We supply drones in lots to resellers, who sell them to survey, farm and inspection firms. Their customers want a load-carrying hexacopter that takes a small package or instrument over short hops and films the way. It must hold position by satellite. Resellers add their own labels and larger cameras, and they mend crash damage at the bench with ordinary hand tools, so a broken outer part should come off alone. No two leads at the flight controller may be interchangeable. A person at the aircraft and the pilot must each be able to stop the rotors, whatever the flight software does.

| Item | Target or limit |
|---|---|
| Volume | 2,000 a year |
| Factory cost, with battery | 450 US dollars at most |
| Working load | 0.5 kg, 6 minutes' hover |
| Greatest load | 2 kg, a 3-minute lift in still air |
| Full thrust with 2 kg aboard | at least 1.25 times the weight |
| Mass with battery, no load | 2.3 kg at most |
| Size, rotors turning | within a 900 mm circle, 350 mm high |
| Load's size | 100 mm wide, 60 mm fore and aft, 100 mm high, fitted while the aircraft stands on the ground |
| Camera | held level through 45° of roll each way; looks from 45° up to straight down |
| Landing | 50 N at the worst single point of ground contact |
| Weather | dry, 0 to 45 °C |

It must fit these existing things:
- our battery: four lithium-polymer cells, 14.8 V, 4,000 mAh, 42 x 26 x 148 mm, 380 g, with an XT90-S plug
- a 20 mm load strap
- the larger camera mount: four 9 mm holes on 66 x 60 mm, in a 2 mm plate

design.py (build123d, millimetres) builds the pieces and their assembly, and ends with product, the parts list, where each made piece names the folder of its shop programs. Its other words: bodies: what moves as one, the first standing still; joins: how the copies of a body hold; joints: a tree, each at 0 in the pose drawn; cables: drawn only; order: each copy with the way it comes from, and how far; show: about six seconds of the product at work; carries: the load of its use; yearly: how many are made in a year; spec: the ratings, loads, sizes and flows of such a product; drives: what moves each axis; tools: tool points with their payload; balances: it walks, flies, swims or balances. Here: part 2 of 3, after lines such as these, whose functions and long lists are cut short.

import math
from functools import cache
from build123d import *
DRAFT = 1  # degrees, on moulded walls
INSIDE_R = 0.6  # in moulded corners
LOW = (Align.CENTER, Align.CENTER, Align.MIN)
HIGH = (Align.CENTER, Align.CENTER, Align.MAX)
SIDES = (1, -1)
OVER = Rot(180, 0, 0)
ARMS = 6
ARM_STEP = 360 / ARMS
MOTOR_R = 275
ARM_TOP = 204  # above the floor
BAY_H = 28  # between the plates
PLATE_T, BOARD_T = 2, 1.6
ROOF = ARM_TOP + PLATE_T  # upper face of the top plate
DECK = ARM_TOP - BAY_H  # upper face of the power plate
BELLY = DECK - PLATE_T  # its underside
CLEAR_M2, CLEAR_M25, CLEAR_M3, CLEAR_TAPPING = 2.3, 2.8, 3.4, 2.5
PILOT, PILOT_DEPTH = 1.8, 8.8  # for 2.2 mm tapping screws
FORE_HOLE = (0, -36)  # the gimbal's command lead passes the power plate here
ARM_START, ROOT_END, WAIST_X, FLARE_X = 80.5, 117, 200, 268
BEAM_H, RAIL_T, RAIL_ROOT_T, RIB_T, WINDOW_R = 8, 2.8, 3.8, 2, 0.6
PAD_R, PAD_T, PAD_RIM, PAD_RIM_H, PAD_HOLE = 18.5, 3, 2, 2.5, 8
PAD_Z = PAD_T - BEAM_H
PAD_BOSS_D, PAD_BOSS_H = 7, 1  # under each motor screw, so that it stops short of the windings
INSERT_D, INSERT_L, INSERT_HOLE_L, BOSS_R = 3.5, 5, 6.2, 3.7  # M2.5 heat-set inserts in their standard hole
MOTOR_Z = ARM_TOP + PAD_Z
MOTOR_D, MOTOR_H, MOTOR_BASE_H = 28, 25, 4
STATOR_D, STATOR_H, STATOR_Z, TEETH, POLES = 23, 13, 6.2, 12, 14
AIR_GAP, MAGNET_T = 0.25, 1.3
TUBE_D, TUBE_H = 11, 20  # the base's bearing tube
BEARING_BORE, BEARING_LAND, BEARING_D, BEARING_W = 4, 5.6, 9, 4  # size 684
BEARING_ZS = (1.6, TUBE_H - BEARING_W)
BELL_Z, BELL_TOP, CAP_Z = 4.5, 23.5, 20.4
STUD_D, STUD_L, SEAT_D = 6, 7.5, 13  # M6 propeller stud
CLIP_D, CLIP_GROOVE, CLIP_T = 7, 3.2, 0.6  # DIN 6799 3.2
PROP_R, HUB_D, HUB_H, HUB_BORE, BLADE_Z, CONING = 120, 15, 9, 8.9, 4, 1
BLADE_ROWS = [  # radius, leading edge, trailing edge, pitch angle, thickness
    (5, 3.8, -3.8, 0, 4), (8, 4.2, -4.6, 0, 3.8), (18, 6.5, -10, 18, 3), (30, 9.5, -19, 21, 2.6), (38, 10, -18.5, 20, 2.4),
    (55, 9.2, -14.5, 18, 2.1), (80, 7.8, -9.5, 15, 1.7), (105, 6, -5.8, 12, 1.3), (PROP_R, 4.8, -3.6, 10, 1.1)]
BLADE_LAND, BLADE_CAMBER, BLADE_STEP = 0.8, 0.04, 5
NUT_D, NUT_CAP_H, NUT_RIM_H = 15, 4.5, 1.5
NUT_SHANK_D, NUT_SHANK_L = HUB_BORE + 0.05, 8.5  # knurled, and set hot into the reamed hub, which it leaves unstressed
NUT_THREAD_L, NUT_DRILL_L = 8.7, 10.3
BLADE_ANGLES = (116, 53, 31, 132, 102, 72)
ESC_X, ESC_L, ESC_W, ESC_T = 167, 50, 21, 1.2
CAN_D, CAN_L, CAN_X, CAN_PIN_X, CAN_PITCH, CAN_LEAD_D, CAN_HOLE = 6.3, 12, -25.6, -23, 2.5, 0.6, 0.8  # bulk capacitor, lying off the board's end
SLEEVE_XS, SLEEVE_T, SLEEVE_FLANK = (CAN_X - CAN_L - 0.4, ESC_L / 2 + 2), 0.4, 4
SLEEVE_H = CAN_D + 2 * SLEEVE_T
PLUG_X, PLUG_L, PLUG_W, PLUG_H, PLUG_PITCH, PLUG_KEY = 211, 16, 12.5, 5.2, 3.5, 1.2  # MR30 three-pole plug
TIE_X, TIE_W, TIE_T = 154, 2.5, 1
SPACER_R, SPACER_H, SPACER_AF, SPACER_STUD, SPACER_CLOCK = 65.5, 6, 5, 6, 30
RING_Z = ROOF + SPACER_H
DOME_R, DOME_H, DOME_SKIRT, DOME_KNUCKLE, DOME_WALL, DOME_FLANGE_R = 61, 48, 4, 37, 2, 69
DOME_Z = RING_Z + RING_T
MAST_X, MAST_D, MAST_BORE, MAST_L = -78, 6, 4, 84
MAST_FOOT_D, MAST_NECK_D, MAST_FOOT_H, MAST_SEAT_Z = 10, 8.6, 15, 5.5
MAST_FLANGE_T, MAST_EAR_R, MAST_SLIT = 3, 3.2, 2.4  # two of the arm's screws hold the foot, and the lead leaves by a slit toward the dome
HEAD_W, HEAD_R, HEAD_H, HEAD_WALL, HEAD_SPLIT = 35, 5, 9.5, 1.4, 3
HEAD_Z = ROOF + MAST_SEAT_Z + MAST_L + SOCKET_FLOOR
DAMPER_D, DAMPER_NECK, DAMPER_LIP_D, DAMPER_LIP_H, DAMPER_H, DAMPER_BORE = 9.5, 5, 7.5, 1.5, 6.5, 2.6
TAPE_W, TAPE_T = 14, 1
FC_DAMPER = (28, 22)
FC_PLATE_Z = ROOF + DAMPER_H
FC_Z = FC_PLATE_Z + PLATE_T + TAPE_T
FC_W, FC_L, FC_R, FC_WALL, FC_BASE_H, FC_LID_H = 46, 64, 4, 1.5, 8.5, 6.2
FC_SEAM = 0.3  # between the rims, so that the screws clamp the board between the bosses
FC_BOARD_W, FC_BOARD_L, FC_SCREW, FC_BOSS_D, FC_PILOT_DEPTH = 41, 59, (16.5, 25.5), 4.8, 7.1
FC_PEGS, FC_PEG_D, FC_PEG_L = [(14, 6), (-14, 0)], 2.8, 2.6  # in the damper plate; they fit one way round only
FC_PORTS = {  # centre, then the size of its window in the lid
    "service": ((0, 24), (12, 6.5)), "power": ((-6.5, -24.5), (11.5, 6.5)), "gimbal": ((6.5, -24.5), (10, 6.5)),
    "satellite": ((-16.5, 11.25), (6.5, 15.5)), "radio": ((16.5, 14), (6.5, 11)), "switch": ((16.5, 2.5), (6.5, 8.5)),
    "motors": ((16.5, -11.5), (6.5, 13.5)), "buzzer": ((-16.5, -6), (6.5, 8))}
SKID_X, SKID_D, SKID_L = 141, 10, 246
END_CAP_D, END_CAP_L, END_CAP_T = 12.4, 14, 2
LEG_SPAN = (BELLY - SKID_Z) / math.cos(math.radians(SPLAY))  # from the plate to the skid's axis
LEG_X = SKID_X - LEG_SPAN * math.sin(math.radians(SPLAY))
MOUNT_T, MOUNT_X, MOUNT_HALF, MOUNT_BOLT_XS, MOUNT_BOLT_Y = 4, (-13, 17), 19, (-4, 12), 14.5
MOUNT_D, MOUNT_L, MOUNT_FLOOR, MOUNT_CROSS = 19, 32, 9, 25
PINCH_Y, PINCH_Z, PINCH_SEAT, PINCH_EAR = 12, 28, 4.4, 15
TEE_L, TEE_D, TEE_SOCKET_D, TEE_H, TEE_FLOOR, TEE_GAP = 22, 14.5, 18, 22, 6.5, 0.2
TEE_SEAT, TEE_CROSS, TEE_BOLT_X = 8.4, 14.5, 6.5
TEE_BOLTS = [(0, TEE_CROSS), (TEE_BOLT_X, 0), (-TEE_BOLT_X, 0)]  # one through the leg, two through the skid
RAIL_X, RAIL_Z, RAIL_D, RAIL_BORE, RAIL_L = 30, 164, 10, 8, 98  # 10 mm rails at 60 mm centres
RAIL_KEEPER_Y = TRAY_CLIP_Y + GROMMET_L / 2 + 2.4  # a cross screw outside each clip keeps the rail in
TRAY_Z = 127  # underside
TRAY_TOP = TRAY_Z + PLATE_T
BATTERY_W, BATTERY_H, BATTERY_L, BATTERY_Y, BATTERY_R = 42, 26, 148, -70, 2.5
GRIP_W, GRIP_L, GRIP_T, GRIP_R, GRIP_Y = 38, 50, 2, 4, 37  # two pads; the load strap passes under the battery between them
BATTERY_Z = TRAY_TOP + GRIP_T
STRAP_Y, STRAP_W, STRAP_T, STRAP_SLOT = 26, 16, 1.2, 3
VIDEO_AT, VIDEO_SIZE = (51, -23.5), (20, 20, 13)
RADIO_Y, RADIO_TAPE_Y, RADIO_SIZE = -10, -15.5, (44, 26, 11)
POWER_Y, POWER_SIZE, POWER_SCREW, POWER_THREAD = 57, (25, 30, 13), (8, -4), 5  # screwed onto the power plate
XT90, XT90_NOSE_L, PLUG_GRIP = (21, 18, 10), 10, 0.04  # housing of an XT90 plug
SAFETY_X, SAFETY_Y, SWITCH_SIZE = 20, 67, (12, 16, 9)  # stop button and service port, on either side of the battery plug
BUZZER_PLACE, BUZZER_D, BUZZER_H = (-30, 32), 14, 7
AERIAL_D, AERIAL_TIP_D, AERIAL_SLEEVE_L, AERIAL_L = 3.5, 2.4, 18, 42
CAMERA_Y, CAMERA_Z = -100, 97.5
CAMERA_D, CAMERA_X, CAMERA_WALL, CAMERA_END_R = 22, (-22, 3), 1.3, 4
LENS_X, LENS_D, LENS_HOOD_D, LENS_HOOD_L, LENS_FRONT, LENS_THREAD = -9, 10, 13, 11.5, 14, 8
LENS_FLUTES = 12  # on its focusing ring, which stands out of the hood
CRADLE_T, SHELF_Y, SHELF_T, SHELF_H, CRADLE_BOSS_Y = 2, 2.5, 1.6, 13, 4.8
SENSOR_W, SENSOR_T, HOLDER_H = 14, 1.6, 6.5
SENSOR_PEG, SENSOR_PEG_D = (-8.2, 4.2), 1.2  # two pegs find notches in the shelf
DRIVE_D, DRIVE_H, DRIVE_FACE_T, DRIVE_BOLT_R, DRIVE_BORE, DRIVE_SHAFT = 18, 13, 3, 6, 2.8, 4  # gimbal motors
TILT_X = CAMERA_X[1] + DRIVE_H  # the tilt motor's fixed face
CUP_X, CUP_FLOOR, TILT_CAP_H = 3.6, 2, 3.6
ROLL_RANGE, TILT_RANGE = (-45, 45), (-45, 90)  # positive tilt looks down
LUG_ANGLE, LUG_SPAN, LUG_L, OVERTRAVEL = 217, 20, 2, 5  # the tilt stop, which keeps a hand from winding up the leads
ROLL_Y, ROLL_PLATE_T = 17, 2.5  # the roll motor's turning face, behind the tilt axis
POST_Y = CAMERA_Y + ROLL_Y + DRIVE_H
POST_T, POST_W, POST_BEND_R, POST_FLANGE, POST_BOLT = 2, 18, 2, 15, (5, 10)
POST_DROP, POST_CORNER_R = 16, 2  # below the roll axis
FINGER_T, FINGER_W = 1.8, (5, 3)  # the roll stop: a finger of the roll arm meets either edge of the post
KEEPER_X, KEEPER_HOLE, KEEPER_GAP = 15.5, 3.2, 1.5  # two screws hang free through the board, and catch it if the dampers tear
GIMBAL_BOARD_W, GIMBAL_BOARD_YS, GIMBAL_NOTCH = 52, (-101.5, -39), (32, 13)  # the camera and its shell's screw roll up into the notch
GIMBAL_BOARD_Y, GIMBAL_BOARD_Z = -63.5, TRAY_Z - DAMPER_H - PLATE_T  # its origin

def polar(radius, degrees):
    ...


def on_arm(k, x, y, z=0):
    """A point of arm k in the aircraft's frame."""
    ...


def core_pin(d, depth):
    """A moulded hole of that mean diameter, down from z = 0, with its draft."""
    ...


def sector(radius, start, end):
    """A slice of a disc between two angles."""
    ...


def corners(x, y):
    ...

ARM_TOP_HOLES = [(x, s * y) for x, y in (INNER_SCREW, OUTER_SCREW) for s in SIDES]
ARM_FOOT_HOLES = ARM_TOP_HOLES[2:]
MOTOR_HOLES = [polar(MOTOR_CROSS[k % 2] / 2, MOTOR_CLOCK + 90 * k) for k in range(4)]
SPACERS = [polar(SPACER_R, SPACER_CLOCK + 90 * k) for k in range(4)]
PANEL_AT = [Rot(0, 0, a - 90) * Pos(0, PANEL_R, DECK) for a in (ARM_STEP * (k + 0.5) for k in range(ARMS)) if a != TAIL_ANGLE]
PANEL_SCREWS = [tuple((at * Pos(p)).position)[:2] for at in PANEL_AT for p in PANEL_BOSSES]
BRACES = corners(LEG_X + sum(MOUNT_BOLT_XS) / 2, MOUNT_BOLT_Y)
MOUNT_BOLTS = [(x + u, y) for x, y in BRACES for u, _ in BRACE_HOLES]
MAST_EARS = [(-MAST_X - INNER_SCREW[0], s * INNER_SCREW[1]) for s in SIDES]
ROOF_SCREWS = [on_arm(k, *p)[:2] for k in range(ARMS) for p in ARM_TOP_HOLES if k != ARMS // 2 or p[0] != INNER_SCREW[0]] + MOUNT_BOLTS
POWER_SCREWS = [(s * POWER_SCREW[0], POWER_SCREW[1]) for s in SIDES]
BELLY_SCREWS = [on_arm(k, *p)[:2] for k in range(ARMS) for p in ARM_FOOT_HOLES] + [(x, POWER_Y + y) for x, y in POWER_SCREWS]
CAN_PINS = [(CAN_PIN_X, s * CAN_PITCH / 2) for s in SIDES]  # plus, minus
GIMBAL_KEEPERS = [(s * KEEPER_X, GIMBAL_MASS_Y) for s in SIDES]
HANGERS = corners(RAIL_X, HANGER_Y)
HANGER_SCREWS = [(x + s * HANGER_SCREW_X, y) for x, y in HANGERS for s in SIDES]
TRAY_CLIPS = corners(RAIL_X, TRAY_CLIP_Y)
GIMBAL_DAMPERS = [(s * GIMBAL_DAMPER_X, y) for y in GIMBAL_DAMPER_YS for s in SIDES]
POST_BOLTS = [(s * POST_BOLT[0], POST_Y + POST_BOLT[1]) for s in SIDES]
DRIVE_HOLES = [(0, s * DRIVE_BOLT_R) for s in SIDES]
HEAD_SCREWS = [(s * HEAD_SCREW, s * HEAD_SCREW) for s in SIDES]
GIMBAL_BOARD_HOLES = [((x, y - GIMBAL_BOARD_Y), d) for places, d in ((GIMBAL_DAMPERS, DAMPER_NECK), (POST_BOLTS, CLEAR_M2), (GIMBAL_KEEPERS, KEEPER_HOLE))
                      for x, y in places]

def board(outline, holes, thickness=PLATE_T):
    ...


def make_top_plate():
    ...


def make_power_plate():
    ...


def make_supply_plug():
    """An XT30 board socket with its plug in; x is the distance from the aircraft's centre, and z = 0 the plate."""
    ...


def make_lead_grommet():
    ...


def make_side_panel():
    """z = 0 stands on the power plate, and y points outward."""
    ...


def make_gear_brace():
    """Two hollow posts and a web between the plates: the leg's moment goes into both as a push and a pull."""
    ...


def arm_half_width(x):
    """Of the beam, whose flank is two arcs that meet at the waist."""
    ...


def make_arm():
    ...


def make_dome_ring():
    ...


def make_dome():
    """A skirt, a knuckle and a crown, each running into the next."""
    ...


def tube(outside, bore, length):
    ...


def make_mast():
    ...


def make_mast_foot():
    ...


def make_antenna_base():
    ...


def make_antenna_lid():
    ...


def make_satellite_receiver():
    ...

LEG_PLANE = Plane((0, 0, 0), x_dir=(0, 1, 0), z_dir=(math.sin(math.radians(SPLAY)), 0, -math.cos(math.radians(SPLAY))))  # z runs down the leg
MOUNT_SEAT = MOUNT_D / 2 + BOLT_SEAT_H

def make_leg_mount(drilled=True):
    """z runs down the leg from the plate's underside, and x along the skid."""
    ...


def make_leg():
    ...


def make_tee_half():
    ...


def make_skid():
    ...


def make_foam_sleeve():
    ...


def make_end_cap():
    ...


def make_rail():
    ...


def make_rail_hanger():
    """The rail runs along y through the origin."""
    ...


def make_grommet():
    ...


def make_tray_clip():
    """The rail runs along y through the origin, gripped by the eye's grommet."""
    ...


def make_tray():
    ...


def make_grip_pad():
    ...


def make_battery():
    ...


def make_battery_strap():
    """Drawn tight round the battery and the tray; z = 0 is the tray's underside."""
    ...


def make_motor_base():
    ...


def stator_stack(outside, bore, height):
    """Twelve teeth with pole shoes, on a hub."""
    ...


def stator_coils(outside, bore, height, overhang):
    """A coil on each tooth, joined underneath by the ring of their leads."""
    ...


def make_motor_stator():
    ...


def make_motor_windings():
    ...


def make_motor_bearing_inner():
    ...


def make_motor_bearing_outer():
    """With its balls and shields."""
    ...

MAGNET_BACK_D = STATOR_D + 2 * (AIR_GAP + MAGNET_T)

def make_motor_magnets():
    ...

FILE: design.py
def make_motor_bell():
    outside, inside = MOTOR_D / 2, MAGNET_BACK_D / 2
    with BuildPart() as bell:
        with BuildSketch(Plane.XZ):
            Polygon((inside, BELL_Z), (outside, BELL_Z), (outside, BELL_TOP - 2.6), (outside - 3, BELL_TOP), (BEARING_BORE / 2, BELL_TOP),
                    (BEARING_BORE / 2, TUBE_H), (2.7, TUBE_H), (2.7, CAP_Z + 0.6), (inside - 1.2, CAP_Z + 0.6), (inside, CAP_Z - 0.4), align=None)
        revolve(axis=Axis.Z)
        with BuildSketch(Plane.XY.offset(CAP_Z)):  # cooling slots
            with PolarLocations(9.4, 6):
                SlotOverall(7, 3.4, rotation=90)
        extrude(amount=MOTOR_H, mode=Mode.SUBTRACT)
    return bell.part


def make_motor_shaft():
    groove = BEARING_ZS[0] - CLIP_T - 0.05
    with BuildPart() as shaft:
        Cylinder(BEARING_BORE / 2, MOTOR_H, align=LOW)
        with Locations((0, 0, MOTOR_H)):
            Cylinder(SEAT_D / 2, MOTOR_H - BELL_TOP, align=HIGH)  # the propeller's seat
            Cylinder(STUD_D / 2, STUD_L, align=LOW)
        chamfer(shaft.edges().sort_by(Axis.Z)[-1], 0.6)
        with Locations((0, 0, groove)):
            add(tube(BEARING_D, CLIP_GROOVE, CLIP_T + 0.05), mode=Mode.SUBTRACT)
    return shaft.part


def make_motor_circlip():
    with BuildPart() as clip:
        with BuildSketch():
            Circle(CLIP_D / 2)
            Circle(CLIP_GROOVE / 2, mode=Mode.SUBTRACT)
            Polygon((0, -1.2), (CLIP_D, -2.4), (CLIP_D, 2.4), (0, 1.2), align=None, mode=Mode.SUBTRACT)
        extrude(amount=CLIP_T)
    return clip.part


def blade_row(radius):
    """Edges, angle and thickness at that radius, on curves through BLADE_ROWS that don't overshoot."""
    rates = [[(v - u) / (b[0] - a[0]) for u, v in zip(a, b)] for a, b in zip(BLADE_ROWS, BLADE_ROWS[1:])]
    slopes = [rates[0], *([2 * p * q / (p + q) if p * q > 0 else 0 for p, q in zip(a, b)] for a, b in zip(rates, rates[1:])), rates[-1]]
    k = max(i for i in range(len(rates)) if BLADE_ROWS[i][0] <= radius)
    step = BLADE_ROWS[k + 1][0] - BLADE_ROWS[k][0]
    t = (radius - BLADE_ROWS[k][0]) / step
    return [(1 + 2 * t) * (1 - t) ** 2 * a + t * (1 - t) ** 2 * step * p + t * t * (3 - 2 * t) * b + t * t * (t - 1) * step * q
            for a, b, p, q in zip(BLADE_ROWS[k], BLADE_ROWS[k + 1], slopes[k], slopes[k + 1])][1:]


def blade_point(radius, u, face=0):
    """u runs from the leading edge (0) to the trailing edge (1); face is 1 above, -1 below and 0 on the mean line."""
    lead, trail, angle, thickness = blade_row(radius)
    y = lead + (trail - lead) * u
    camber = BLADE_CAMBER * (lead - trail) * min(angle / 10, 1) * 4 * u * (1 - u)
    swell = math.sin(math.pi * min(max(u, 0), 1) ** 0.65)
    z = BLADE_Z + CONING * (radius / PROP_R) ** 2 + y * math.tan(math.radians(angle)) + camber
    return Vector(radius, y, z + face * (BLADE_LAND + (thickness - BLADE_LAND) * swell) / 2)


BLADE_STATIONS = range(BLADE_ROWS[0][0], PROP_R + 1, BLADE_STEP)


def blade_section(radius):
    spots = [k / 6 for k in range(7)]
    upper, lower = ([blade_point(radius, u, face) for u in spots] for face in SIDES)
    return Wire([Edge.make_spline(upper, parameters=spots), Edge.make_line(upper[-1], lower[-1]),
                 Edge.make_spline(lower[::-1], parameters=spots), Edge.make_line(lower[0], upper[0])])


@cache
def make_propeller_ccw():
    blade = Solid.make_loft([blade_section(r) for r in BLADE_STATIONS])
    with BuildPart() as propeller:
        with BuildSketch(Plane.XZ):
            Polygon((0, 0), (HUB_D / 2 - 0.3, 0), (HUB_D / 2, BLADE_Z), (HUB_D / 2 - 0.15, HUB_H), (0, HUB_H), align=None)
        revolve(axis=Axis.Z)
        with PolarLocations(0, 2):
            add(blade)
        Hole(HUB_BORE / 2)  # grips the nut's knurl
    return propeller.part


def make_propeller_cw():
    with BuildPart() as propeller:
        add(make_propeller_ccw())
        mirror(about=Plane.XZ, mode=Mode.REPLACE)
    return propeller.part


NUT_CROWN_R = ((NUT_D / 2) ** 2 + (NUT_CAP_H - NUT_RIM_H) ** 2) / (2 * (NUT_CAP_H - NUT_RIM_H))


def make_propeller_nut():
    """z = 0 is the face that bears on the hub."""
    shank, thread = NUT_SHANK_D / 2, NUT_THREAD_L - NUT_SHANK_L
    with BuildPart() as nut:
        with BuildSketch(Plane.XZ):
            with BuildLine():
                Polyline((0, NUT_CAP_H), (0, NUT_DRILL_L - NUT_SHANK_L), (2.5, NUT_DRILL_L - NUT_SHANK_L), (2.5, thread), (STUD_D / 2, thread),
                         (STUD_D / 2, -NUT_SHANK_L), (shank - 0.4, -NUT_SHANK_L), (shank, 0.4 - NUT_SHANK_L), (shank, 0), (NUT_D / 2, 0), (NUT_D / 2, NUT_RIM_H))
                RadiusArc((NUT_D / 2, NUT_RIM_H), (0, NUT_CAP_H), -NUT_CROWN_R)
            make_face()
        revolve(axis=Axis.Z)
    return nut.part


# Speed controller

def rounded_outline(width, length, radius):
    with BuildSketch() as outline:
        RectangleRounded(width, length, radius)
    return outline.sketch


def make_speed_controller():
    return board(rounded_outline(ESC_L, ESC_W, 1), [(p, CAN_HOLE) for p in CAN_PINS], ESC_T)


def make_bulk_capacitor():
    """As it lies at the speed controller's end, with its leads bent down into the board."""
    with BuildPart() as can:
        with Locations(Plane.YZ.shift_origin((0, 0, CAN_D / 2)).offset(CAN_X)):
            Cylinder(CAN_D / 2, CAN_L, align=HIGH)
        fillet(can.edges().filter_by(GeomType.CIRCLE), 0.4)
        for x, y in CAN_PINS:
            with BuildLine() as lead:
                FilletPolyline((CAN_X, y, CAN_D / 2), (x, y, CAN_D / 2), (x, y, 0), radius=1)
            with BuildSketch(Plane.YZ.shift_origin((0, y, CAN_D / 2)).offset(CAN_X)):
                Circle(CAN_LEAD_D / 2)
            sweep(path=lead.line)
    return can.part


SLEEVE_CROWN = 2.5
SLEEVE_INSIDE = [(ESC_W / 2, 0), (ESC_W / 2, ESC_T), (ESC_W / 2 - 0.6, ESC_T), (ESC_W / 2 - 0.6, SLEEVE_FLANK), (SLEEVE_CROWN, CAN_D)]  # drawn in over board and can


def both_sides(half):
    return half + [(-y, z) for y, z in half[::-1]]


def make_shrink_sleeve():
    """z = 0 is the back of the board inside it."""
    with BuildPart() as sleeve:
        with BuildSketch(Plane.YZ.offset(SLEEVE_XS[0])):
            Polygon(*both_sides(SLEEVE_INSIDE), align=None)
            offset(amount=SLEEVE_T)
            Polygon(*both_sides(SLEEVE_INSIDE), align=None, mode=Mode.SUBTRACT)
        extrude(amount=SLEEVE_XS[1] - SLEEVE_XS[0])
    return sleeve.part


def make_phase_plug():
    with BuildPart() as plug:
        with BuildSketch(Plane.YZ) as section:
            Rectangle(PLUG_W, PLUG_H, align=(Align.CENTER, Align.MAX))
            chamfer(section.vertices().group_by(Axis.Y)[0], PLUG_KEY)
        extrude(amount=PLUG_L / 2, both=True)
    return plug.part


def cable_tie(half):
    """Drawn tight round these corners (y, z) and their mirror images, with its head under the first."""
    with BuildPart() as tie:
        with BuildSketch(Plane.YZ):
            Polygon(*both_sides(half), align=None)
            offset(amount=TIE_T)
            Polygon(*both_sides(half), align=None, mode=Mode.SUBTRACT)
        extrude(amount=TIE_W / 2, both=True)
        with Locations((0, 0, half[0][1])):  # ratchet head
            Box(4.7, 5, 3.6, align=HIGH)
    return tie.part


def beam_corners(x):
    """Of the arm's beam under a tie at x; z = 0 is its underside."""
    half = max(arm_half_width(x + s * TIE_W / 2) for s in SIDES)
    return [(half, 0), (half, BEAM_H + min(0, (PAD_Z + PAD_RIM_H) * (x - TIE_W / 2 - WAIST_X) / (MOTOR_R - PAD_R - WAIST_X)))]


def make_controller_tie():
    return cable_tie([(SLEEVE_CROWN + 0.1, -SLEEVE_H), (ESC_W / 2 - 0.2, -SLEEVE_FLANK - 2 * SLEEVE_T + 0.1), *beam_corners(TIE_X)])


def make_plug_tie():
    return cable_tie([(PLUG_W / 2 - PLUG_KEY, -PLUG_H), (PLUG_W / 2, PLUG_KEY - PLUG_H), (PLUG_W / 2 + 0.2, -0.6), *beam_corners(PLUG_X)])


# Flight controller and radios

def make_damper():
    """A hollow rubber ball with a neck and a lip at each end; z = 0 is the lower plate's upper face."""
    neck, lip, bore = DAMPER_NECK / 2, DAMPER_LIP_D / 2, DAMPER_BORE / 2
    end = -PLATE_T - DAMPER_LIP_H
    with BuildPart() as damper:
        with BuildSketch(Plane.XZ):
            with BuildLine():
                Polyline((bore, 0), (bore, end), (lip - 1, end), (lip, -PLATE_T - 0.4), (lip, -PLATE_T), (neck, -PLATE_T), (neck, 0), (lip, 0))
                ThreePointArc((lip, 0), (DAMPER_D / 2, DAMPER_H / 2), (lip, DAMPER_H))
                Polyline((lip, DAMPER_H), (neck, DAMPER_H),
                         *[(r, DAMPER_H - z) for r, z in ((neck, -PLATE_T), (lip, -PLATE_T), (lip, -PLATE_T - 0.4), (lip - 1, end), (bore, end), (bore, 0))])
                ThreePointArc((bore, DAMPER_H), (DAMPER_D / 2 - 1.4, DAMPER_H / 2), (bore, 0))
            make_face()
        revolve(axis=Axis.Z)
    return damper.part


def damper_plate_outline():
    with BuildSketch() as outline:
        RectangleRounded(FC_W - 6, FC_L - 2, 3)
        with Locations(*[(0, s * FC_DAMPER[1]) for s in SIDES]):
            SlotCenterToCenter(2 * FC_DAMPER[0], 11)
        fillet([v for v in outline.vertices() if abs(abs(v.X) - FC_W / 2 + 3) < 0.1 and abs(v.Y) < FC_DAMPER[1]], 2)
    return outline.sketch


DAMPER_PLATE_HOLES = [(p, DAMPER_NECK) for p in corners(*FC_DAMPER)] + [(p, FC_PEG_D + 0.2) for p in FC_PEGS]


def make_damper_plate():
    return board(damper_plate_outline(), DAMPER_PLATE_HOLES)


def case_half(height, boss_height):
    """An open box with four bosses: its rim lies on z = 0 and its floor at that height."""
    with BuildPart() as half:
        extrude(rounded_outline(FC_W, FC_L, FC_R), amount=height, taper=DRAFT)
        fillet(half.faces().sort_by(Axis.Z)[-1].edges(), 1.5)
        extrude(rounded_outline(FC_W - 2 * FC_WALL, FC_L - 2 * FC_WALL, FC_R - FC_WALL), amount=height - FC_WALL, taper=DRAFT, mode=Mode.SUBTRACT)
        with Locations(*[(x, y, height - FC_WALL) for x, y in corners(*FC_SCREW)]):
            Cone(FC_BOSS_D / 2 - 0.1, FC_BOSS_D / 2, boss_height, align=HIGH)
        fillet(half.faces().filter_by(Plane.XY).sort_by(Axis.Z)[-2].edges(), INSIDE_R)
    return half.part


def make_controller_case():
    """Built rim down."""
    with BuildPart() as case:
        add(case_half(FC_BASE_H, FC_BASE_H - FC_WALL))
        with Locations(*[Pos(p) * OVER for p in corners(*FC_SCREW)]):
            add(core_pin(PILOT, FC_PILOT_DEPTH), mode=Mode.SUBTRACT)
        with Locations(*[(x, -y, FC_BASE_H) for x, y in FC_PEGS]):
            Cone(FC_PEG_D / 2, FC_PEG_D / 2 - 0.05, FC_PEG_L, align=LOW)
        chamfer(case.edges().group_by(Axis.Z)[-1], 0.4)
    return case.part


def make_controller_lid():
    with BuildPart() as lid:
        add(case_half(FC_LID_H, FC_SEAM + FC_LID_H - FC_WALL - BOARD_T))
        with Locations(*[Pos(p) * OVER for p in corners(*FC_SCREW)]):
            add(core_pin(CLEAR_TAPPING, FC_LID_H), mode=Mode.SUBTRACT)
        with BuildSketch(Plane.XY.offset(FC_LID_H)):
            for place, size in FC_PORTS.values():
                with Locations(place):
                    RectangleRounded(*size, 0.6)
        extrude(amount=-FC_WALL, mode=Mode.SUBTRACT)
    return lid.part


FC_BOARD_HOLES = [(p, CLEAR_TAPPING) for p in corners(*FC_SCREW)]


def make_flight_board():
    return board(rounded_outline(FC_BOARD_W, FC_BOARD_L, 2), FC_BOARD_HOLES, BOARD_T)


def make_tape_pad():
    with BuildPart() as pad:
        Box(TAPE_W, TAPE_W, TAPE_T, align=LOW)
    return pad.part


def module(size, radius):
    with BuildPart() as case:
        Box(*size, align=LOW)
        fillet(case.edges().filter_by(Axis.Z), radius)
        chamfer(case.faces().sort_by(Axis.Z)[-1].edges(), 0.6)
    return case.part


def make_radio_receiver():
    return module(RADIO_SIZE, 2)


def make_safety_switch():
    """Its lit button faces aft."""
    with BuildPart() as switch:
        add(module(SWITCH_SIZE, 1))
        with Locations(Plane.ZX.offset(SWITCH_SIZE[1] / 2).shift_origin((0, SWITCH_SIZE[1] / 2, SWITCH_SIZE[2] / 2))):
            Cylinder(3, 2, align=LOW)
    return switch.part


def make_service_port():
    """Its USB-C socket and, above that, the status lamp face aft."""
    with BuildPart() as port:
        add(module(SWITCH_SIZE, 1))
        back = Plane((0, SWITCH_SIZE[1] / 2, 0), x_dir=(-1, 0, 0), z_dir=(0, 1, 0))
        with BuildSketch(back):
            with Locations((0, 2.6)):
                SlotOverall(8.4, 2.6)
        extrude(amount=-6.2, mode=Mode.SUBTRACT)
        with Locations(back.location * Pos(0, 6.4)):
            Cylinder(1.5, 1.5, align=LOW)
    return port.part


def make_buzzer():
    with BuildPart() as buzzer:
        Cylinder(BUZZER_D / 2, BUZZER_H, align=LOW)
        chamfer(buzzer.edges().sort_by(Axis.Z)[-1], 0.5)
        with Locations((0, 0, BUZZER_H)):
            Hole(1, 2)
    return buzzer.part


def make_video_transmitter():
    with BuildPart() as unit:
        add(module(VIDEO_SIZE, 1.5))
        with Locations((0, 0, VIDEO_SIZE[2])):
            with GridLocations(3, 0, 5, 1):  # cooling ribs
                Box(1.4, VIDEO_SIZE[1], 2, align=HIGH, mode=Mode.SUBTRACT)
    return unit.part


def make_power_module():
    """With an XT90 socket in its +y end."""
    with BuildPart() as unit:
        add(module(POWER_SIZE, 1))
        with Locations((0, POWER_SIZE[1] / 2, POWER_SIZE[2] / 2)):
            Box(XT90[0] - 2, 2 * XT90_NOSE_L + 0.6, XT90[2] - 2, mode=Mode.SUBTRACT)
        with Locations(*[Pos(p) * OVER for p in POWER_SCREWS]):
            Hole(1.25, POWER_THREAD)
    return unit.part


def make_battery_plug():
    """XT90; y = 0 is the face that meets the socket."""
    with BuildPart() as plug:
        Box(*XT90, align=(Align.CENTER, Align.MIN, Align.CENTER))
        Box(XT90[0] - 2 + PLUG_GRIP, XT90_NOSE_L, XT90[2] - 2 + PLUG_GRIP, align=(Align.CENTER, Align.MAX, Align.CENTER))
        chamfer(plug.edges().filter_by(Axis.Y).filter_by(lambda e: e.center().X > 0), 1.8)  # the key
    return plug.part


def make_aerial():
    """A sleeve dipole, with the bore of its lead."""
    with BuildPart() as aerial:
        Cylinder(AERIAL_D / 2, AERIAL_SLEEVE_L, align=LOW)
        chamfer(aerial.edges().filter_by(GeomType.CIRCLE), 0.4)
        Cylinder(AERIAL_TIP_D / 2, AERIAL_L, align=LOW)
        Hole(0.6)
    return aerial.part


# Gimbal

def gimbal_board_outline():
    front, back = (y - GIMBAL_BOARD_Y for y in GIMBAL_BOARD_YS)
    with BuildSketch() as outline:
        with Locations((0, front)):
            Rectangle(GIMBAL_BOARD_W, back - front, align=(Align.CENTER, Align.MIN))
            Rectangle(*GIMBAL_NOTCH, align=(Align.CENTER, Align.MIN), mode=Mode.SUBTRACT)
        fillet(outline.vertices(), 4.5)
    return outline.sketch


def make_gimbal_board():
    return board(gimbal_board_outline(), GIMBAL_BOARD_HOLES)


POST_H = GIMBAL_BOARD_Z - CAMERA_Z
POST_WAY_D = 6


def make_cable_bush():
    """Guards the leads in the post; z = 0 is the face under its flange."""
    with BuildPart() as bush:
        Cylinder(POST_WAY_D / 2 + 0.15, POST_T, align=HIGH)
        Cylinder(POST_WAY_D / 2 + 0.8, 1, align=LOW)
        Hole(POST_WAY_D / 2 - 1)
    return bush.part


def make_gimbal_post():
    """The origin lies on the roll axis, in the face that carries the motor."""
    with BuildPart() as post:
        with BuildSketch(Plane.YZ) as side:
            Polygon((0, -POST_DROP), (POST_T, -POST_DROP), (POST_T, POST_H - POST_T), (POST_FLANGE, POST_H - POST_T), (POST_FLANGE, POST_H), (0, POST_H),
                    align=None)
            fillet(side.vertices().sort_by_distance((POST_T, POST_H - POST_T))[0], POST_BEND_R)
            fillet(side.vertices().sort_by_distance((0, POST_H))[0], POST_BEND_R + POST_T)
        extrude(amount=POST_W / 2, both=True)
        with BuildSketch(Plane.XZ):
            with Locations((0, -POST_DROP)):
                RectangleRounded(POST_W, 2 * (POST_H + POST_DROP), POST_CORNER_R, align=(Align.CENTER, Align.MIN))
            Circle(POST_WAY_D / 2, mode=Mode.SUBTRACT)
            with Locations(*DRIVE_HOLES):
                Circle(CLEAR_M2 / 2, mode=Mode.SUBTRACT)
        extrude(amount=POST_FLANGE, both=True, mode=Mode.INTERSECT)
        with Locations(*[(x, y - POST_Y, POST_H) for x, y in POST_BOLTS]):
            Hole(CLEAR_M2 / 2, POST_T)
    return post.part


DRIVE_STATOR = (14, 6, 4)  # outside, bore and height of the stack
DRIVE_STATOR_Z = 4.4


def make_gimbal_motor_base():
    """z = 0 is the fixed face; the tube holds the bearings."""
    with BuildPart() as base:
        Cylinder(DRIVE_D / 2, DRIVE_FACE_T, align=LOW)
        Cylinder(DRIVE_STATOR[1] / 2, DRIVE_H - DRIVE_FACE_T - 0.4, align=LOW)
        Hole(DRIVE_SHAFT / 2 + 0.05)
        with Locations(*DRIVE_HOLES):
            Hole(1)
    return base.part

def make_gimbal_motor_stator():
    with BuildPart() as stator:
        add(stator_stack(*DRIVE_STATOR))
    return stator.part


def make_gimbal_motor_windings():
    return stator_coils(*DRIVE_STATOR, 1)


def make_gimbal_motor_rotor():
    with BuildPart() as rotor:
        with Locations((0, 0, DRIVE_FACE_T + 0.4)):  # bell with its magnets
            add(tube(DRIVE_D, DRIVE_STATOR[0] + 2 * AIR_GAP, DRIVE_H - DRIVE_FACE_T - 0.4))
        with Locations((0, 0, DRIVE_H)):
            Cylinder(DRIVE_D / 2, DRIVE_FACE_T, align=HIGH)
            Cylinder(DRIVE_SHAFT / 2, DRIVE_H - 0.5, align=HIGH)
            with Locations(*DRIVE_HOLES):
                Hole(1, DRIVE_FACE_T)
        Hole(DRIVE_BORE / 2)
    return rotor.part


CUP_END = TILT_X + CUP_FLOOR
ROLL_FACE = Plane((0, ROLL_Y - ROLL_PLATE_T, 0), x_dir=(0, 0, 1), z_dir=(*polar(1, 90 - 0.7 * DRAFT), 0))  # the plate's front, with its draft


def roll_plate():
    with BuildPart() as plate:
        with BuildSketch(Plane.ZX.offset(ROLL_Y)):
            Circle(DRIVE_D / 2)
        extrude(amount=-ROLL_PLATE_T - 0.5)
        split(bisect_by=ROLL_FACE, keep=Keep.TOP)
    return plate.part


def tilt_notch():
    """In the cup's rim; the lug of the camera's shell swings in it."""
    start, end = (LUG_ANGLE + limit + s * (LUG_SPAN / 2 + OVERTRAVEL) for limit, s in zip(TILT_RANGE, (-1, 1)))
    with BuildPart() as notch:
        extrude(Plane.YZ.offset(CUP_X) * sector(CAMERA_D / 2 + 0.3, start, end), amount=LUG_L - 0.2, dir=(1, 0, 0), taper=DRAFT)
    return notch.part


def tilt_lead_slot():
    """In the cup's wall: the tilt motor's lead slides down it, and leaves into the neck."""
    with BuildPart() as slot:
        with BuildSketch(Plane.YZ.offset(CUP_X)):
            with Locations((DRIVE_D / 2 + 1, 0)):
                Rectangle(4, 3)
        extrude(amount=TILT_X - CUP_X, taper=DRAFT)
    return slot.part


def roll_finger():
    """Reaches back past the roll motor, and meets the post's edge just past each end of the range."""
    angle = math.radians(ROLL_RANGE[1] + OVERTRAVEL)
    inner = (POST_W / 2 + FINGER_W[1] / 2 * math.sin(angle)) / math.cos(angle)
    with BuildPart() as finger:
        for y, width, grow in ((ROLL_Y, FINGER_W[0], 0.25), (ROLL_Y + DRIVE_H + POST_T, FINGER_W[1], 0)):
            with BuildSketch(Plane.ZX.offset(y)):
                with Locations((0, inner + FINGER_T / 2)):
                    Rectangle(width, FINGER_T + 2 * grow)
        loft(ruled=True)
    return finger.part


def make_roll_arm():
    """The origin is where the axes cross: a cup along x for the tilt motor, and a plate on the roll motor."""
    plate_front = ROLL_Y - ROLL_PLATE_T
    with BuildPart() as arm:
        with Locations(Plane.YZ.offset(CUP_X)):  # the cup
            Cone(CAMERA_D / 2, CAMERA_D / 2 - 0.25, CUP_END - CUP_X, align=LOW)
        with BuildSketch(Plane.YZ.offset(CUP_X)):  # its neck
            Rectangle(ROLL_Y + 1, DRIVE_D - 6, align=(Align.MIN, Align.CENTER))
        extrude(amount=CUP_END - CUP_X, taper=DRAFT)
        split(bisect_by=Plane.ZX.offset(ROLL_Y), keep=Keep.BOTTOM)
        with BuildSketch(Plane.YZ.offset(CUP_END)):  # the leads' way through the neck
            with Locations(((CAMERA_D / 2 + plate_front - 0.2) / 2, 0)):
                RectangleRounded(plate_front - 0.2 - CAMERA_D / 2, DRIVE_D - 11, 1)
        extrude(amount=CUP_X - CUP_END, taper=DRAFT, mode=Mode.SUBTRACT)
        add([roll_plate(), roll_finger()])
        add([tilt_notch(), tilt_lead_slot()], mode=Mode.SUBTRACT)
        with Locations(Plane.YZ.offset(CUP_X)):
            Cone(DRIVE_D / 2 + 0.55, DRIVE_D / 2 + 0.3, TILT_X - CUP_X, align=LOW, mode=Mode.SUBTRACT)
        with Locations(Plane.YZ.offset(CUP_END), Plane((0, ROLL_Y, 0), x_dir=(-1, 0, 0), z_dir=(0, 1, 0))):
            Hole(POST_WAY_D / 2, ROLL_PLATE_T + 0.1)
            with Locations(*DRIVE_HOLES):
                Hole(CLEAR_M2 / 2, ROLL_PLATE_T + 0.1)
    return arm.part


TILT_CAP_R, CAP_WELL_D = CAMERA_D / 2 - 0.3, 4.2


def tilt_cap_room():
    """Inside the cap, between the bosses of its two screws; it opens toward the neck, where the camera's leads come in."""
    with BuildPart() as room:
        with BuildSketch():
            Circle(TILT_CAP_R - CAMERA_WALL)
            with Locations(*[(x, 2 * y) for x, y in DRIVE_HOLES]):
                SlotCenterToCenter(2 * DRIVE_BOLT_R, CAP_WELL_D + 2, rotation=90, mode=Mode.SUBTRACT)
        extrude(amount=TILT_CAP_H - CAMERA_WALL, taper=DRAFT)
        with Locations((TILT_CAP_R, 0)):
            Box(5, 4, 1.5, align=LOW)
    return room.part


def make_tilt_cap():
    with BuildPart() as cap:
        Cone(TILT_CAP_R, TILT_CAP_R - 0.1, TILT_CAP_H, align=LOW)
        fillet(cap.edges().sort_by(Axis.Z)[-1], 2)
        add(tilt_cap_room(), mode=Mode.SUBTRACT)
        with Locations(*[(x, y, TILT_CAP_H) for x, y in DRIVE_HOLES]):  # the tilt motor's two screws hold the cap too
            add(core_pin(CAP_WELL_D, TILT_CAP_H - CAMERA_WALL), mode=Mode.SUBTRACT)
            Hole(CLEAR_M2 / 2)
    return cap.part


CAMERA_BORE = CAMERA_D - 2 * CAMERA_WALL
CAMERA_FLOOR = CAMERA_X[0] + CAMERA_WALL


def camera_room():
    with BuildPart() as room:
        with Locations(Plane.YZ.offset(CAMERA_FLOOR)):
            Cone(CAMERA_BORE / 2 - 0.3, CAMERA_BORE / 2, CAMERA_X[1] - CAMERA_FLOOR, align=LOW)
        fillet(room.edges().sort_by(Axis.X)[0], CAMERA_END_R - CAMERA_WALL)
    return room.part


def make_camera_shell():
    """The origin is where the axes cross; the lens looks along -y."""
    with BuildPart() as shell:
        with Locations(Plane.YZ.offset(CAMERA_X[0])):
            Cone(CAMERA_D / 2 - 0.3, CAMERA_D / 2, CAMERA_X[1] - CAMERA_X[0], align=LOW)
        fillet(shell.edges().sort_by(Axis.X)[0], CAMERA_END_R)
        with Locations(Plane.XZ.shift_origin((LENS_X, 0, 0))):
            Cone(LENS_HOOD_D / 2 + 0.5, LENS_HOOD_D / 2, LENS_HOOD_L, align=LOW)
            Cone(LENS_D / 2 + 0.2, LENS_D / 2 + 0.45, LENS_HOOD_L, align=LOW, mode=Mode.SUBTRACT)
        add(camera_room(), mode=Mode.SUBTRACT)
        with BuildSketch(Plane.YZ.offset(CAMERA_X[1])):  # lug of the tilt stop
            add(sector(CAMERA_D / 2, LUG_ANGLE - LUG_SPAN / 2, LUG_ANGLE + LUG_SPAN / 2))
            Circle(CAMERA_BORE / 2, mode=Mode.SUBTRACT)
        extrude(amount=LUG_L, taper=DRAFT)
        with Locations(Plane.YZ.shift_origin((0, CRADLE_BOSS_Y, 0))):
            Hole(CLEAR_TAPPING / 2)
    return shell.part


def make_camera_cradle():
    """A disc on the tilt motor, with a shelf for the sensor and a boss for the shell's screw."""
    inner = Plane.YZ.offset(CAMERA_X[1] - CRADLE_T)
    reach = CAMERA_X[1] - CRADLE_T - CAMERA_FLOOR
    with BuildPart() as cradle:
        with Locations(inner):
            Cylinder(CAMERA_BORE / 2 - 0.15, CRADLE_T, align=LOW)
        with BuildSketch(inner):
            with Locations((SHELF_Y + SHELF_T / 2, 0)):
                Rectangle(SHELF_T + 0.2, SHELF_H)
        extrude(amount=-(reach - 2), taper=DRAFT / 2)
        with BuildSketch(Plane.YZ.offset(LENS_X + SENSOR_PEG[0] + SENSOR_PEG_D / 2 + 0.05)):  # notches for the sensor's pegs
            with Locations(*[(SHELF_Y + SHELF_T / 2, s * SENSOR_PEG[1]) for s in SIDES]):
                Rectangle(2 * SHELF_T, SENSOR_PEG_D + 0.1)
        extrude(amount=-3, taper=-2 * DRAFT, mode=Mode.SUBTRACT)
        with BuildSketch(inner):
            with Locations((CRADLE_BOSS_Y, 0)):
                Circle(CRADLE_BOSS_Y - SHELF_Y + 0.05)
        extrude(amount=-reach, taper=DRAFT / 2)
        with Locations(Plane((CAMERA_FLOOR, CRADLE_BOSS_Y, 0), z_dir=(-1, 0, 0))):
            add(core_pin(PILOT, PILOT_DEPTH), mode=Mode.SUBTRACT)
        with Locations(Plane.YZ.offset(CAMERA_X[1])):
            Hole(DRIVE_SHAFT / 2, CRADLE_T)
            with Locations(*DRIVE_HOLES):
                Hole(CLEAR_M2 / 2, CRADLE_T)
    return cradle.part


def make_camera_module():
    """Sensor and gyro board with its lens holder, looking along z."""
    with BuildPart() as sensor:
        with Locations((SENSOR_W / 2, 0, 0)):
            Box(SENSOR_W / 2 - SENSOR_PEG[0] + SENSOR_PEG_D, SENSOR_W, SENSOR_T, align=(Align.MAX, Align.CENTER, Align.MIN))
        with Locations(*[(SENSOR_PEG[0], s * SENSOR_PEG[1]) for s in SIDES]):
            Cylinder(SENSOR_PEG_D / 2, TAPE_T + SHELF_T - 0.2, align=HIGH)
        with Locations((0, 0, SENSOR_T)):
            add(tube(LENS_D, LENS_THREAD, HOLDER_H))
    return sensor.part


LENS_BACK = SHELF_Y - TAPE_T - SENSOR_T - HOLDER_H  # the holder's mouth
LENS_STUD = 4


def make_lens():
    with BuildPart() as lens:
        Cylinder(LENS_D / 2, LENS_FRONT + LENS_BACK, align=LOW)
        chamfer(lens.edges().sort_by(Axis.Z)[-1], 0.5)
        with Locations((0, 0, LENS_HOOD_L + LENS_BACK)):
            with PolarLocations(LENS_D / 2, LENS_FLUTES):
                Box(0.6, 1, LENS_FRONT - LENS_HOOD_L, align=LOW, mode=Mode.SUBTRACT)
        Cylinder(LENS_THREAD / 2, LENS_STUD, align=HIGH)
    return lens.part


# Standard fasteners

def make_cap_screw(d, length):
    """ISO 4762."""
    head, key = {2: (3.8, 1.5), 2.5: (4.5, 2), 3: (5.5, 2.5)}[d]
    with BuildPart() as screw:
        Cylinder(head / 2, d, align=LOW)
        chamfer(screw.edges().sort_by(Axis.Z)[-1], d / 10)
        Cylinder(d / 2, length, align=HIGH)
        chamfer(screw.edges().sort_by(Axis.Z)[0], 0.12 * d)
        with BuildSketch(Plane.XY.offset(d)):
            RegularPolygon(key / 2, 6, major_radius=False)
        extrude(amount=-0.55 * d, mode=Mode.SUBTRACT)
    return screw.part


def make_tapping_screw(length):
    """Pan head, 2.2 mm."""
    with BuildPart() as screw:
        with BuildSketch(Plane.XZ):
            Polygon((0, -length), (0.2, -length), (1.1, 1.76 - length), (1.1, 0), (2.1, 0), (2.1, 1.06), (1.4, 1.8), (0, 1.8), align=None)
        revolve(axis=Axis.Z)
        with BuildSketch(Plane.XY.offset(1.8)):
            Rectangle(2.2, 0.5)
            Rectangle(0.5, 2.2)
        extrude(amount=-1, mode=Mode.SUBTRACT)
    return screw.part


def make_lock_nut(d, across, height, collar):
    """ISO 10511; the collar holds the nylon ring."""
    with BuildPart() as nut:
        with BuildSketch():
            RegularPolygon(across / 2, 6, major_radius=False)
        extrude(amount=height)
        Cylinder(across / 2 - 0.15, height + collar, align=LOW)
        Hole(d / 2)
    return nut.part


def make_insert():
    # Drawn at its hole's size, without the knurls that melt into the nylon
    with BuildPart() as insert:
        Cylinder(INSERT_D / 2, INSERT_L, align=HIGH)
        Hole(1.25)
    return insert.part


SPACER_THREAD = 4.8


def make_dome_spacer():
    with BuildPart() as spacer:
        with BuildSketch():
            RegularPolygon(SPACER_AF / 2, 6, major_radius=False)
        extrude(amount=SPACER_H)
        Cylinder(1.25, SPACER_STUD, align=HIGH)
        with Locations((0, 0, SPACER_H)):
            Hole(1.25, SPACER_THREAD)
    return spacer.part


# Where the copies stand

def facing(origin, z_dir, x_dir=None):
    return Plane(origin=origin, x_dir=x_dir, z_dir=z_dir).location


ARM_AT = [Rot(0, 0, k * ARM_STEP) * Pos(0, 0, ARM_TOP) for k in range(ARMS)]
MOTOR_AT = [at * Pos(MOTOR_R, 0, PAD_Z) for at in ARM_AT]
PROP_AT = [Pos(on_arm(k, MOTOR_R, 0, MOTOR_Z + MOTOR_H)) * Rot(0, 0, BLADE_ANGLES[k]) for k in range(ARMS)]
ESC_AT = [at * Pos(ESC_X, 0, -BEAM_H - SLEEVE_T) * OVER for at in ARM_AT]
MOUNT_AT = [Rot(0, 0, turn) * Pos(LEG_X, 0, BELLY) for turn in (0, 180)]
LEG_AT = [at * LEG_PLANE.location for at in MOUNT_AT]
TEE_AT = [at * Pos(0, 0, LEG_SPAN) * Rot(-90, 0, 0) for at in LEG_AT]  # x along the skid, y up the leg
SKID_ENDS = [at * Rot(0, s * 90, 0) for at in TEE_AT for s in SIDES]  # z from the tee outward
GIMBAL_AT = Pos(0, CAMERA_Y, CAMERA_Z)
DRIVE_AT = [facing((0, POST_Y, CAMERA_Z), (0, -1, 0), (1, 0, 0)), GIMBAL_AT * facing((TILT_X, 0, 0), (-1, 0, 0), (0, -1, 0))]  # roll, tilt
SENSOR_AT = GIMBAL_AT * facing((LENS_X, SHELF_Y, 0), (0, -1, 0), (1, 0, 0))
FC_RIM = FC_Z + FC_BASE_H
POWER_AT, SWITCH_AT, SERVICE_AT, BUZZER_AT = (Pos(*p, DECK) for p in ((0, POWER_Y), (SAFETY_X, SAFETY_Y), (-SAFETY_X, SAFETY_Y), BUZZER_PLACE))
TAPE_AT = [*[Pos(0, s * FC_L / 4, FC_Z - TAPE_T) for s in SIDES], Pos(0, RADIO_TAPE_Y, DECK), Pos(*VIDEO_AT, TRAY_TOP), SENSOR_AT, SWITCH_AT, BUZZER_AT, SERVICE_AT]
ON_TAPE = Pos(0, 0, TAPE_T)
AERIALS = [((112, 5, 142), (0.04, 0, -1)), ((-139, 5, 140), (0.45, 0.45, -0.77))]  # where each hangs, and which way
CROSS_AT = [(at * Pos(0, 0, MOUNT_CROSS) * Rot(0, 90, 0), MOUNT_SEAT) for at in LEG_AT]
PINCH_AT = [(at * Pos(0, PINCH_Y, PINCH_Z) * Rot(0, 90, 0), PINCH_SEAT) for at in LEG_AT]
TEE_BOLT_AT = [(at * Pos(*p) * OVER, TEE_SEAT) for at in TEE_AT for p in TEE_BOLTS]
RAIL_KEEPER_AT = [facing((x, y, RAIL_Z), (-x, 0, 0), (0, 1, 0)) for x, y in corners(RAIL_X, RAIL_KEEPER_Y)]  # z toward the head, which lies inboard

if __name__ == "__main__":
    arm, insert, panel, brace = make_arm(), make_insert(), make_side_panel(), make_gear_brace()
    motor_base, stator, windings = make_motor_base(), make_motor_stator(), make_motor_windings()
    bearing_outer, bearing_inner = make_motor_bearing_outer(), make_motor_bearing_inner()
    bell, magnets, shaft, circlip = make_motor_bell(), make_motor_magnets(), make_motor_shaft(), make_motor_circlip()
    propeller_ccw, propeller_cw, propeller_nut = make_propeller_ccw(), make_propeller_cw(), make_propeller_nut()
    controller, sleeve, phase_plug = make_speed_controller(), make_shrink_sleeve(), make_phase_plug()
    capacitor, supply_plug, controller_tie, plug_tie = make_bulk_capacitor(), make_supply_plug(), make_controller_tie(), make_plug_tie()
    mount, leg, tee_half, skid, foam, end_cap = make_leg_mount(), make_leg(), make_tee_half(), make_skid(), make_foam_sleeve(), make_end_cap()
    rail, hanger, tray_clip, strap = make_rail(), make_rail_hanger(), make_tray_clip(), make_battery_strap()
    grommet, grip_pad = make_grommet(), make_grip_pad()
    damper, tape, spacer, aerial = make_damper(), make_tape_pad(), make_dome_spacer(), make_aerial()
    drive_base, drive_rotor = make_gimbal_motor_base(), make_gimbal_motor_rotor()
    drive_stator, drive_windings = make_gimbal_motor_stator(), make_gimbal_motor_windings()
    frame_screw, dome_screw, gear_bolt, pinch_bolt, tee_bolt, cross_bolt = (make_cap_screw(2.5, length) for length in (6, 8, 10, 16, 22, 25))
    motor_screw = make_cap_screw(3, 8)
    gimbal_screw, cap_screw, post_bolt, keeper_screw = (make_cap_screw(2, length) for length in (5, 6, 8, 16))
    antenna_screw, tapping_screw, case_screw = (make_tapping_screw(length) for length in (6.5, 9.5, 13))
    post_nut, lock_nut = make_lock_nut(2, 4, 1.6, 0.6), make_lock_nut(2.5, 5, 2, 0.75)

    assembly = Compound(children=[
        Pos(0, 0, BELLY) * make_power_plate(),  # Power plate-1
        Pos(*FORE_HOLE, DECK) * make_lead_grommet(),  # Lead grommet-1
        *[at * Pos(0, 0, -BAY_H) * supply_plug for at in ARM_AT],  # Supply plug
        Pos(0, 0, ARM_TOP) * make_top_plate(),  # Top plate-1
        *[at * panel for at in PANEL_AT],  # Side panel
        *[Pos(*p, DECK) * brace for p in BRACES],  # Gear brace
        *[at * arm for at in ARM_AT],  # Arm
        *[at * Pos(*p) * insert for at in ARM_AT for p in ARM_TOP_HOLES],  # Insert
        *[at * Pos(*p, -BAY_H) * OVER * insert for at in ARM_AT for p in ARM_FOOT_HOLES],  # Insert
        *[Pos(*p, ARM_TOP) * insert for p in MOUNT_BOLTS],  # Insert
        *[Pos(*p, DECK) * OVER * insert for p in MOUNT_BOLTS],  # Insert
        *[Pos(*p, BELLY) * OVER * frame_screw for p in BELLY_SCREWS],  # Frame screw
        *[Pos(*p, ROOF) * frame_screw for p in ROOF_SCREWS],  # Frame screw
        *[at * motor_base for at in MOTOR_AT],  # Motor base
        *[at * Pos(0, 0, STATOR_Z) * stator for at in MOTOR_AT],  # Motor stator
        *[at * Pos(0, 0, STATOR_Z) * windings for at in MOTOR_AT],  # Motor windings
        *[at * Pos(0, 0, z) * bearing_outer for at in MOTOR_AT for z in BEARING_ZS],  # Motor bearing outer
        *[at * Pos(0, 0, z) * bearing_inner for at in MOTOR_AT for z in BEARING_ZS],  # Motor bearing inner
        *[at * bell for at in MOTOR_AT],  # Motor bell
        *[at * Pos(0, 0, STATOR_Z) * magnets for at in MOTOR_AT],  # Motor magnets
        *[at * shaft for at in MOTOR_AT[0::2]],  # Motor shaft RH
        *[at * shaft for at in MOTOR_AT[1::2]],  # Motor shaft LH
        *[at * Pos(0, 0, BEARING_ZS[0] - CLIP_T) * circlip for at in MOTOR_AT],  # Motor circlip
        *[at * Pos(*p, -PAD_T - PAD_BOSS_H) * OVER * motor_screw for at in MOTOR_AT for p in MOTOR_HOLES],  # Motor screw
        *[at * propeller_ccw for at in PROP_AT[0::2]],  # Propeller CCW
        *[at * propeller_cw for at in PROP_AT[1::2]],  # Propeller CW
        *[at * Pos(0, 0, HUB_H) * propeller_nut for at in PROP_AT[0::2]],  # Propeller nut RH
        *[at * Pos(0, 0, HUB_H) * propeller_nut for at in PROP_AT[1::2]],  # Propeller nut LH
        *[at * controller for at in ESC_AT],  # Speed controller
        *[at * capacitor for at in ESC_AT],  # Bulk capacitor
        *[at * sleeve for at in ESC_AT],  # Shrink sleeve
        *[at * Pos(TIE_X, 0, -BEAM_H) * controller_tie for at in ARM_AT],  # Controller tie
        *[at * Pos(PLUG_X, 0, -BEAM_H) * phase_plug for at in ARM_AT],  # Phase plug
        *[at * Pos(PLUG_X, 0, -BEAM_H) * plug_tie for at in ARM_AT],  # Plug tie
        *[Pos(*p, ROOF) * spacer for p in SPACERS],  # Dome spacer
        *[Pos(*p, ARM_TOP) * OVER * lock_nut for p in SPACERS],  # Lock nut
        Pos(0, 0, RING_Z) * make_dome_ring(),  # Dome ring-1
        Pos(0, 0, DOME_Z) * make_dome(),  # Dome-1
        *[Pos(*p, DOME_Z + DOME_WALL) * dome_screw for p in SPACERS],  # Dome screw
        Pos(MAST_X, 0, ROOF) * make_mast_foot(),  # Mast foot-1
        *[Pos(MAST_X + x, y, ROOF + MAST_FLANGE_T) * gear_bolt for x, y in MAST_EARS],  # Mast screw
        Pos(MAST_X, 0, ROOF + MAST_SEAT_Z) * make_mast(),  # Mast-1
        Pos(MAST_X, 0, HEAD_Z) * make_antenna_base(),  # Antenna base-1
        Pos(MAST_X, 0, HEAD_Z + HEAD_SPLIT) * make_satellite_receiver(),  # Satellite receiver-1
        Pos(MAST_X, 0, HEAD_Z + HEAD_WALL) * make_antenna_lid(),  # Antenna lid-1
        *[Pos(MAST_X + x, y, HEAD_Z) * OVER * antenna_screw for x, y in HEAD_SCREWS],  # Antenna screw
        *[Pos(*p, ROOF) * damper for p in corners(*FC_DAMPER)],  # Damper
        Pos(0, 0, FC_PLATE_Z) * make_damper_plate(),  # Damper plate-1
        *[at * tape for at in TAPE_AT],  # Tape pad
        Pos(0, 0, FC_RIM) * OVER * make_controller_case(),  # Controller case-1
        Pos(0, 0, FC_RIM) * make_flight_board(),  # Flight board-1
        Pos(0, 0, FC_RIM + FC_SEAM) * make_controller_lid(),  # Controller lid-1
        *[Pos(*p, FC_RIM + FC_SEAM + FC_LID_H) * case_screw for p in corners(*FC_SCREW)],  # Case screw
        Pos(0, RADIO_Y, DECK) * ON_TAPE * make_radio_receiver(),  # Radio receiver-1
        SWITCH_AT * ON_TAPE * make_safety_switch(),  # Safety switch-1
        SERVICE_AT * ON_TAPE * make_service_port(),  # Service port-1
        BUZZER_AT * ON_TAPE * make_buzzer(),  # Buzzer-1
        *[facing(*hangs) * aerial for hangs in AERIALS],  # Aerial
        POWER_AT * make_power_module(),  # Power module-1
        POWER_AT * Pos(0, POWER_SIZE[1] / 2, POWER_SIZE[2] / 2) * make_battery_plug(),  # Battery plug-1
        Pos(*VIDEO_AT, TRAY_TOP) * ON_TAPE * make_video_transmitter(),  # Video transmitter-1
        *[at * mount for at in LEG_AT],  # Leg mount
        *[Pos(*p, BELLY - MOUNT_T) * OVER * gear_bolt for p in MOUNT_BOLTS],  # Gear bolt
        *[at * Pos(0, 0, MOUNT_FLOOR) * leg for at in LEG_AT],  # Leg
        *[at * Rot(0, turn, 0) * tee_half for at in TEE_AT for turn in (0, 180)],  # Tee half
        *[at * Pos(0, 0, seat) * cross_bolt for at, seat in CROSS_AT],  # Cross bolt
        *[at * Pos(0, 0, seat) * pinch_bolt for at, seat in PINCH_AT],  # Pinch bolt
        *[at * Pos(0, 0, seat) * tee_bolt for at, seat in TEE_BOLT_AT],  # Tee bolt
        *[at * OVER * Pos(0, 0, seat) * lock_nut for at, seat in CROSS_AT + TEE_BOLT_AT + PINCH_AT],  # Lock nut
        *[at * Pos(0, 0, -SKID_L / 2) * skid for at in SKID_ENDS[0::2]],  # Skid
        *[at * Pos(0, 0, TEE_L / 2 + 1) * foam for at in SKID_ENDS],  # Foam sleeve
        *[at * Pos(0, 0, SKID_L / 2 + END_CAP_T - END_CAP_L) * end_cap for at in SKID_ENDS],  # End cap
        *[facing((s * RAIL_X, -RAIL_L / 2, RAIL_Z), (0, 1, 0), (1, 0, 0)) * rail for s in SIDES],  # Rail
        *[at * Pos(0, 0, RAIL_D / 2) * keeper_screw for at in RAIL_KEEPER_AT],  # Keeper screw
        *[at * OVER * Pos(0, 0, RAIL_D / 2) * post_nut for at in RAIL_KEEPER_AT],  # Keeper nut
        *[Pos(*p, RAIL_Z) * hanger for p in HANGERS],  # Rail hanger
        *[facing((*p, RAIL_Z), (0, 1, 0)) * grommet for p in HANGERS + TRAY_CLIPS],  # Grommet
        *[Pos(*p, DECK) * tapping_screw for p in HANGER_SCREWS],  # Tapping screw
        *[Pos(*p, RAIL_Z) * tray_clip for p in TRAY_CLIPS],  # Tray clip
        Pos(0, 0, TRAY_Z) * make_tray(),  # Tray-1
        *[Pos(*p, TRAY_Z) * OVER * tapping_screw for p in TRAY_CLIPS],  # Tapping screw
        *[Pos(0, s * GRIP_Y, TRAY_TOP) * grip_pad for s in SIDES],  # Grip pad
        Pos(0, BATTERY_Y, BATTERY_Z) * make_battery(),  # Battery-1
        *[Pos(0, s * STRAP_Y, TRAY_Z) * strap for s in SIDES],  # Battery strap
        *[Pos(*p, TRAY_Z - DAMPER_H) * damper for p in GIMBAL_DAMPERS],  # Damper
        Pos(0, GIMBAL_BOARD_Y, GIMBAL_BOARD_Z) * make_gimbal_board(),  # Gimbal board-1
        *[Pos(*p, TRAY_TOP) * keeper_screw for p in GIMBAL_KEEPERS],  # Keeper screw
        *[Pos(*p, z) * OVER * post_nut for z in (TRAY_Z, GIMBAL_BOARD_Z - KEEPER_GAP) for p in GIMBAL_KEEPERS],  # Keeper nut
        Pos(0, POST_Y, CAMERA_Z) * make_gimbal_post(),  # Gimbal post-1
        facing((0, POST_Y + POST_T, CAMERA_Z), (0, 1, 0)) * make_cable_bush(),  # Cable bush-1
        *[Pos(*p, GIMBAL_BOARD_Z + PLATE_T) * post_bolt for p in POST_BOLTS],  # Post bolt
        *[Pos(*p, GIMBAL_BOARD_Z - POST_T) * OVER * post_nut for p in POST_BOLTS],  # Post nut
        *[at * drive_base for at in DRIVE_AT],  # Gimbal motor base
        *[at * Pos(0, 0, DRIVE_STATOR_Z) * drive_stator for at in DRIVE_AT],  # Gimbal motor stator
        *[at * Pos(0, 0, DRIVE_STATOR_Z) * drive_windings for at in DRIVE_AT],  # Gimbal motor windings
        *[at * drive_rotor for at in DRIVE_AT],  # Gimbal motor rotor
        *[DRIVE_AT[0] * Pos(*p, -POST_T) * OVER * gimbal_screw for p in DRIVE_HOLES],  # Gimbal screw
        *[at * Pos(*p, DRIVE_H + grip) * gimbal_screw for at, grip in zip(DRIVE_AT, (ROLL_PLATE_T, CRADLE_T)) for p in DRIVE_HOLES],  # Gimbal screw
        GIMBAL_AT * make_roll_arm(),  # Roll arm-1
        GIMBAL_AT * Plane.YZ.offset(CUP_END).location * make_tilt_cap(),  # Tilt cap-1
        *[DRIVE_AT[1] * Pos(*p, -CUP_FLOOR - CAMERA_WALL) * OVER * cap_screw for p in DRIVE_HOLES],  # Cap screw
        GIMBAL_AT * make_camera_cradle(),  # Camera cradle-1
        SENSOR_AT * ON_TAPE * make_camera_module(),  # Camera module-1
        SENSOR_AT * Pos(0, 0, SHELF_Y - LENS_BACK) * make_lens(),  # Lens-1
        GIMBAL_AT * make_camera_shell(),  # Camera shell-1
        GIMBAL_AT * facing((CAMERA_X[0], CRADLE_BOSS_Y, 0), (-1, 0, 0)) * tapping_screw,  # Tapping screw
        *[Pos(*p, BELLY) * OVER * tapping_screw for p in PANEL_SCREWS],  # Tapping screw
    ])


def made(folder, material, finish, **more):
    return {"folder": folder, "material": material, "finish": finish, **more}


def bought(name, material, finish, grams, **more):
    return {"bought": name, "material": material, "finish": finish, "grams": grams, **more}


def standard(name, finish="blackened steel"):
    return {"bought": name, "finish": finish}


def thread(male, d, pitch, x, y, z0, z1):
    return {"male": male, "d": d, "pitch": pitch, "from": [x, y, z0], "to": [x, y, z1]}


BLACK, NYLON = "#1b1b1d plastic", "PA6-GF30"
LAMINATE = "phenolic laminate"
MOTOR = "brushless outrunner motor 2313, 920 KV, 14.8 V 15 A, sold in pairs: CCW with a right-hand M6 stud, CW with a left-hand one"
GIMBAL_MOTOR = "brushless gimbal motor 1404 with hollow shaft and two bearings, 14.8 V 0.6 A"
CABLE_TIE = "cable tie 2.5 x 160, nylon, 80 N"
STUD_THREAD = thread(True, STUD_D, 1, 0, 0, MOTOR_H, MOTOR_H + STUD_L)
NUT_THREAD = thread(False, STUD_D, 1, 0, 0, -NUT_SHANK_L, NUT_THREAD_L - NUT_SHANK_L)

LEFT_HAND = {"left": True}  # studs and nuts of the clockwise rotors, so that drag tightens them

pieces = {
    "Power plate": made("power_plate", "FR4", BLACK),
    "Top plate": made("top_plate", "FR4", BLACK),
    "Side panel": made("side_panel", "ASA", BLACK),
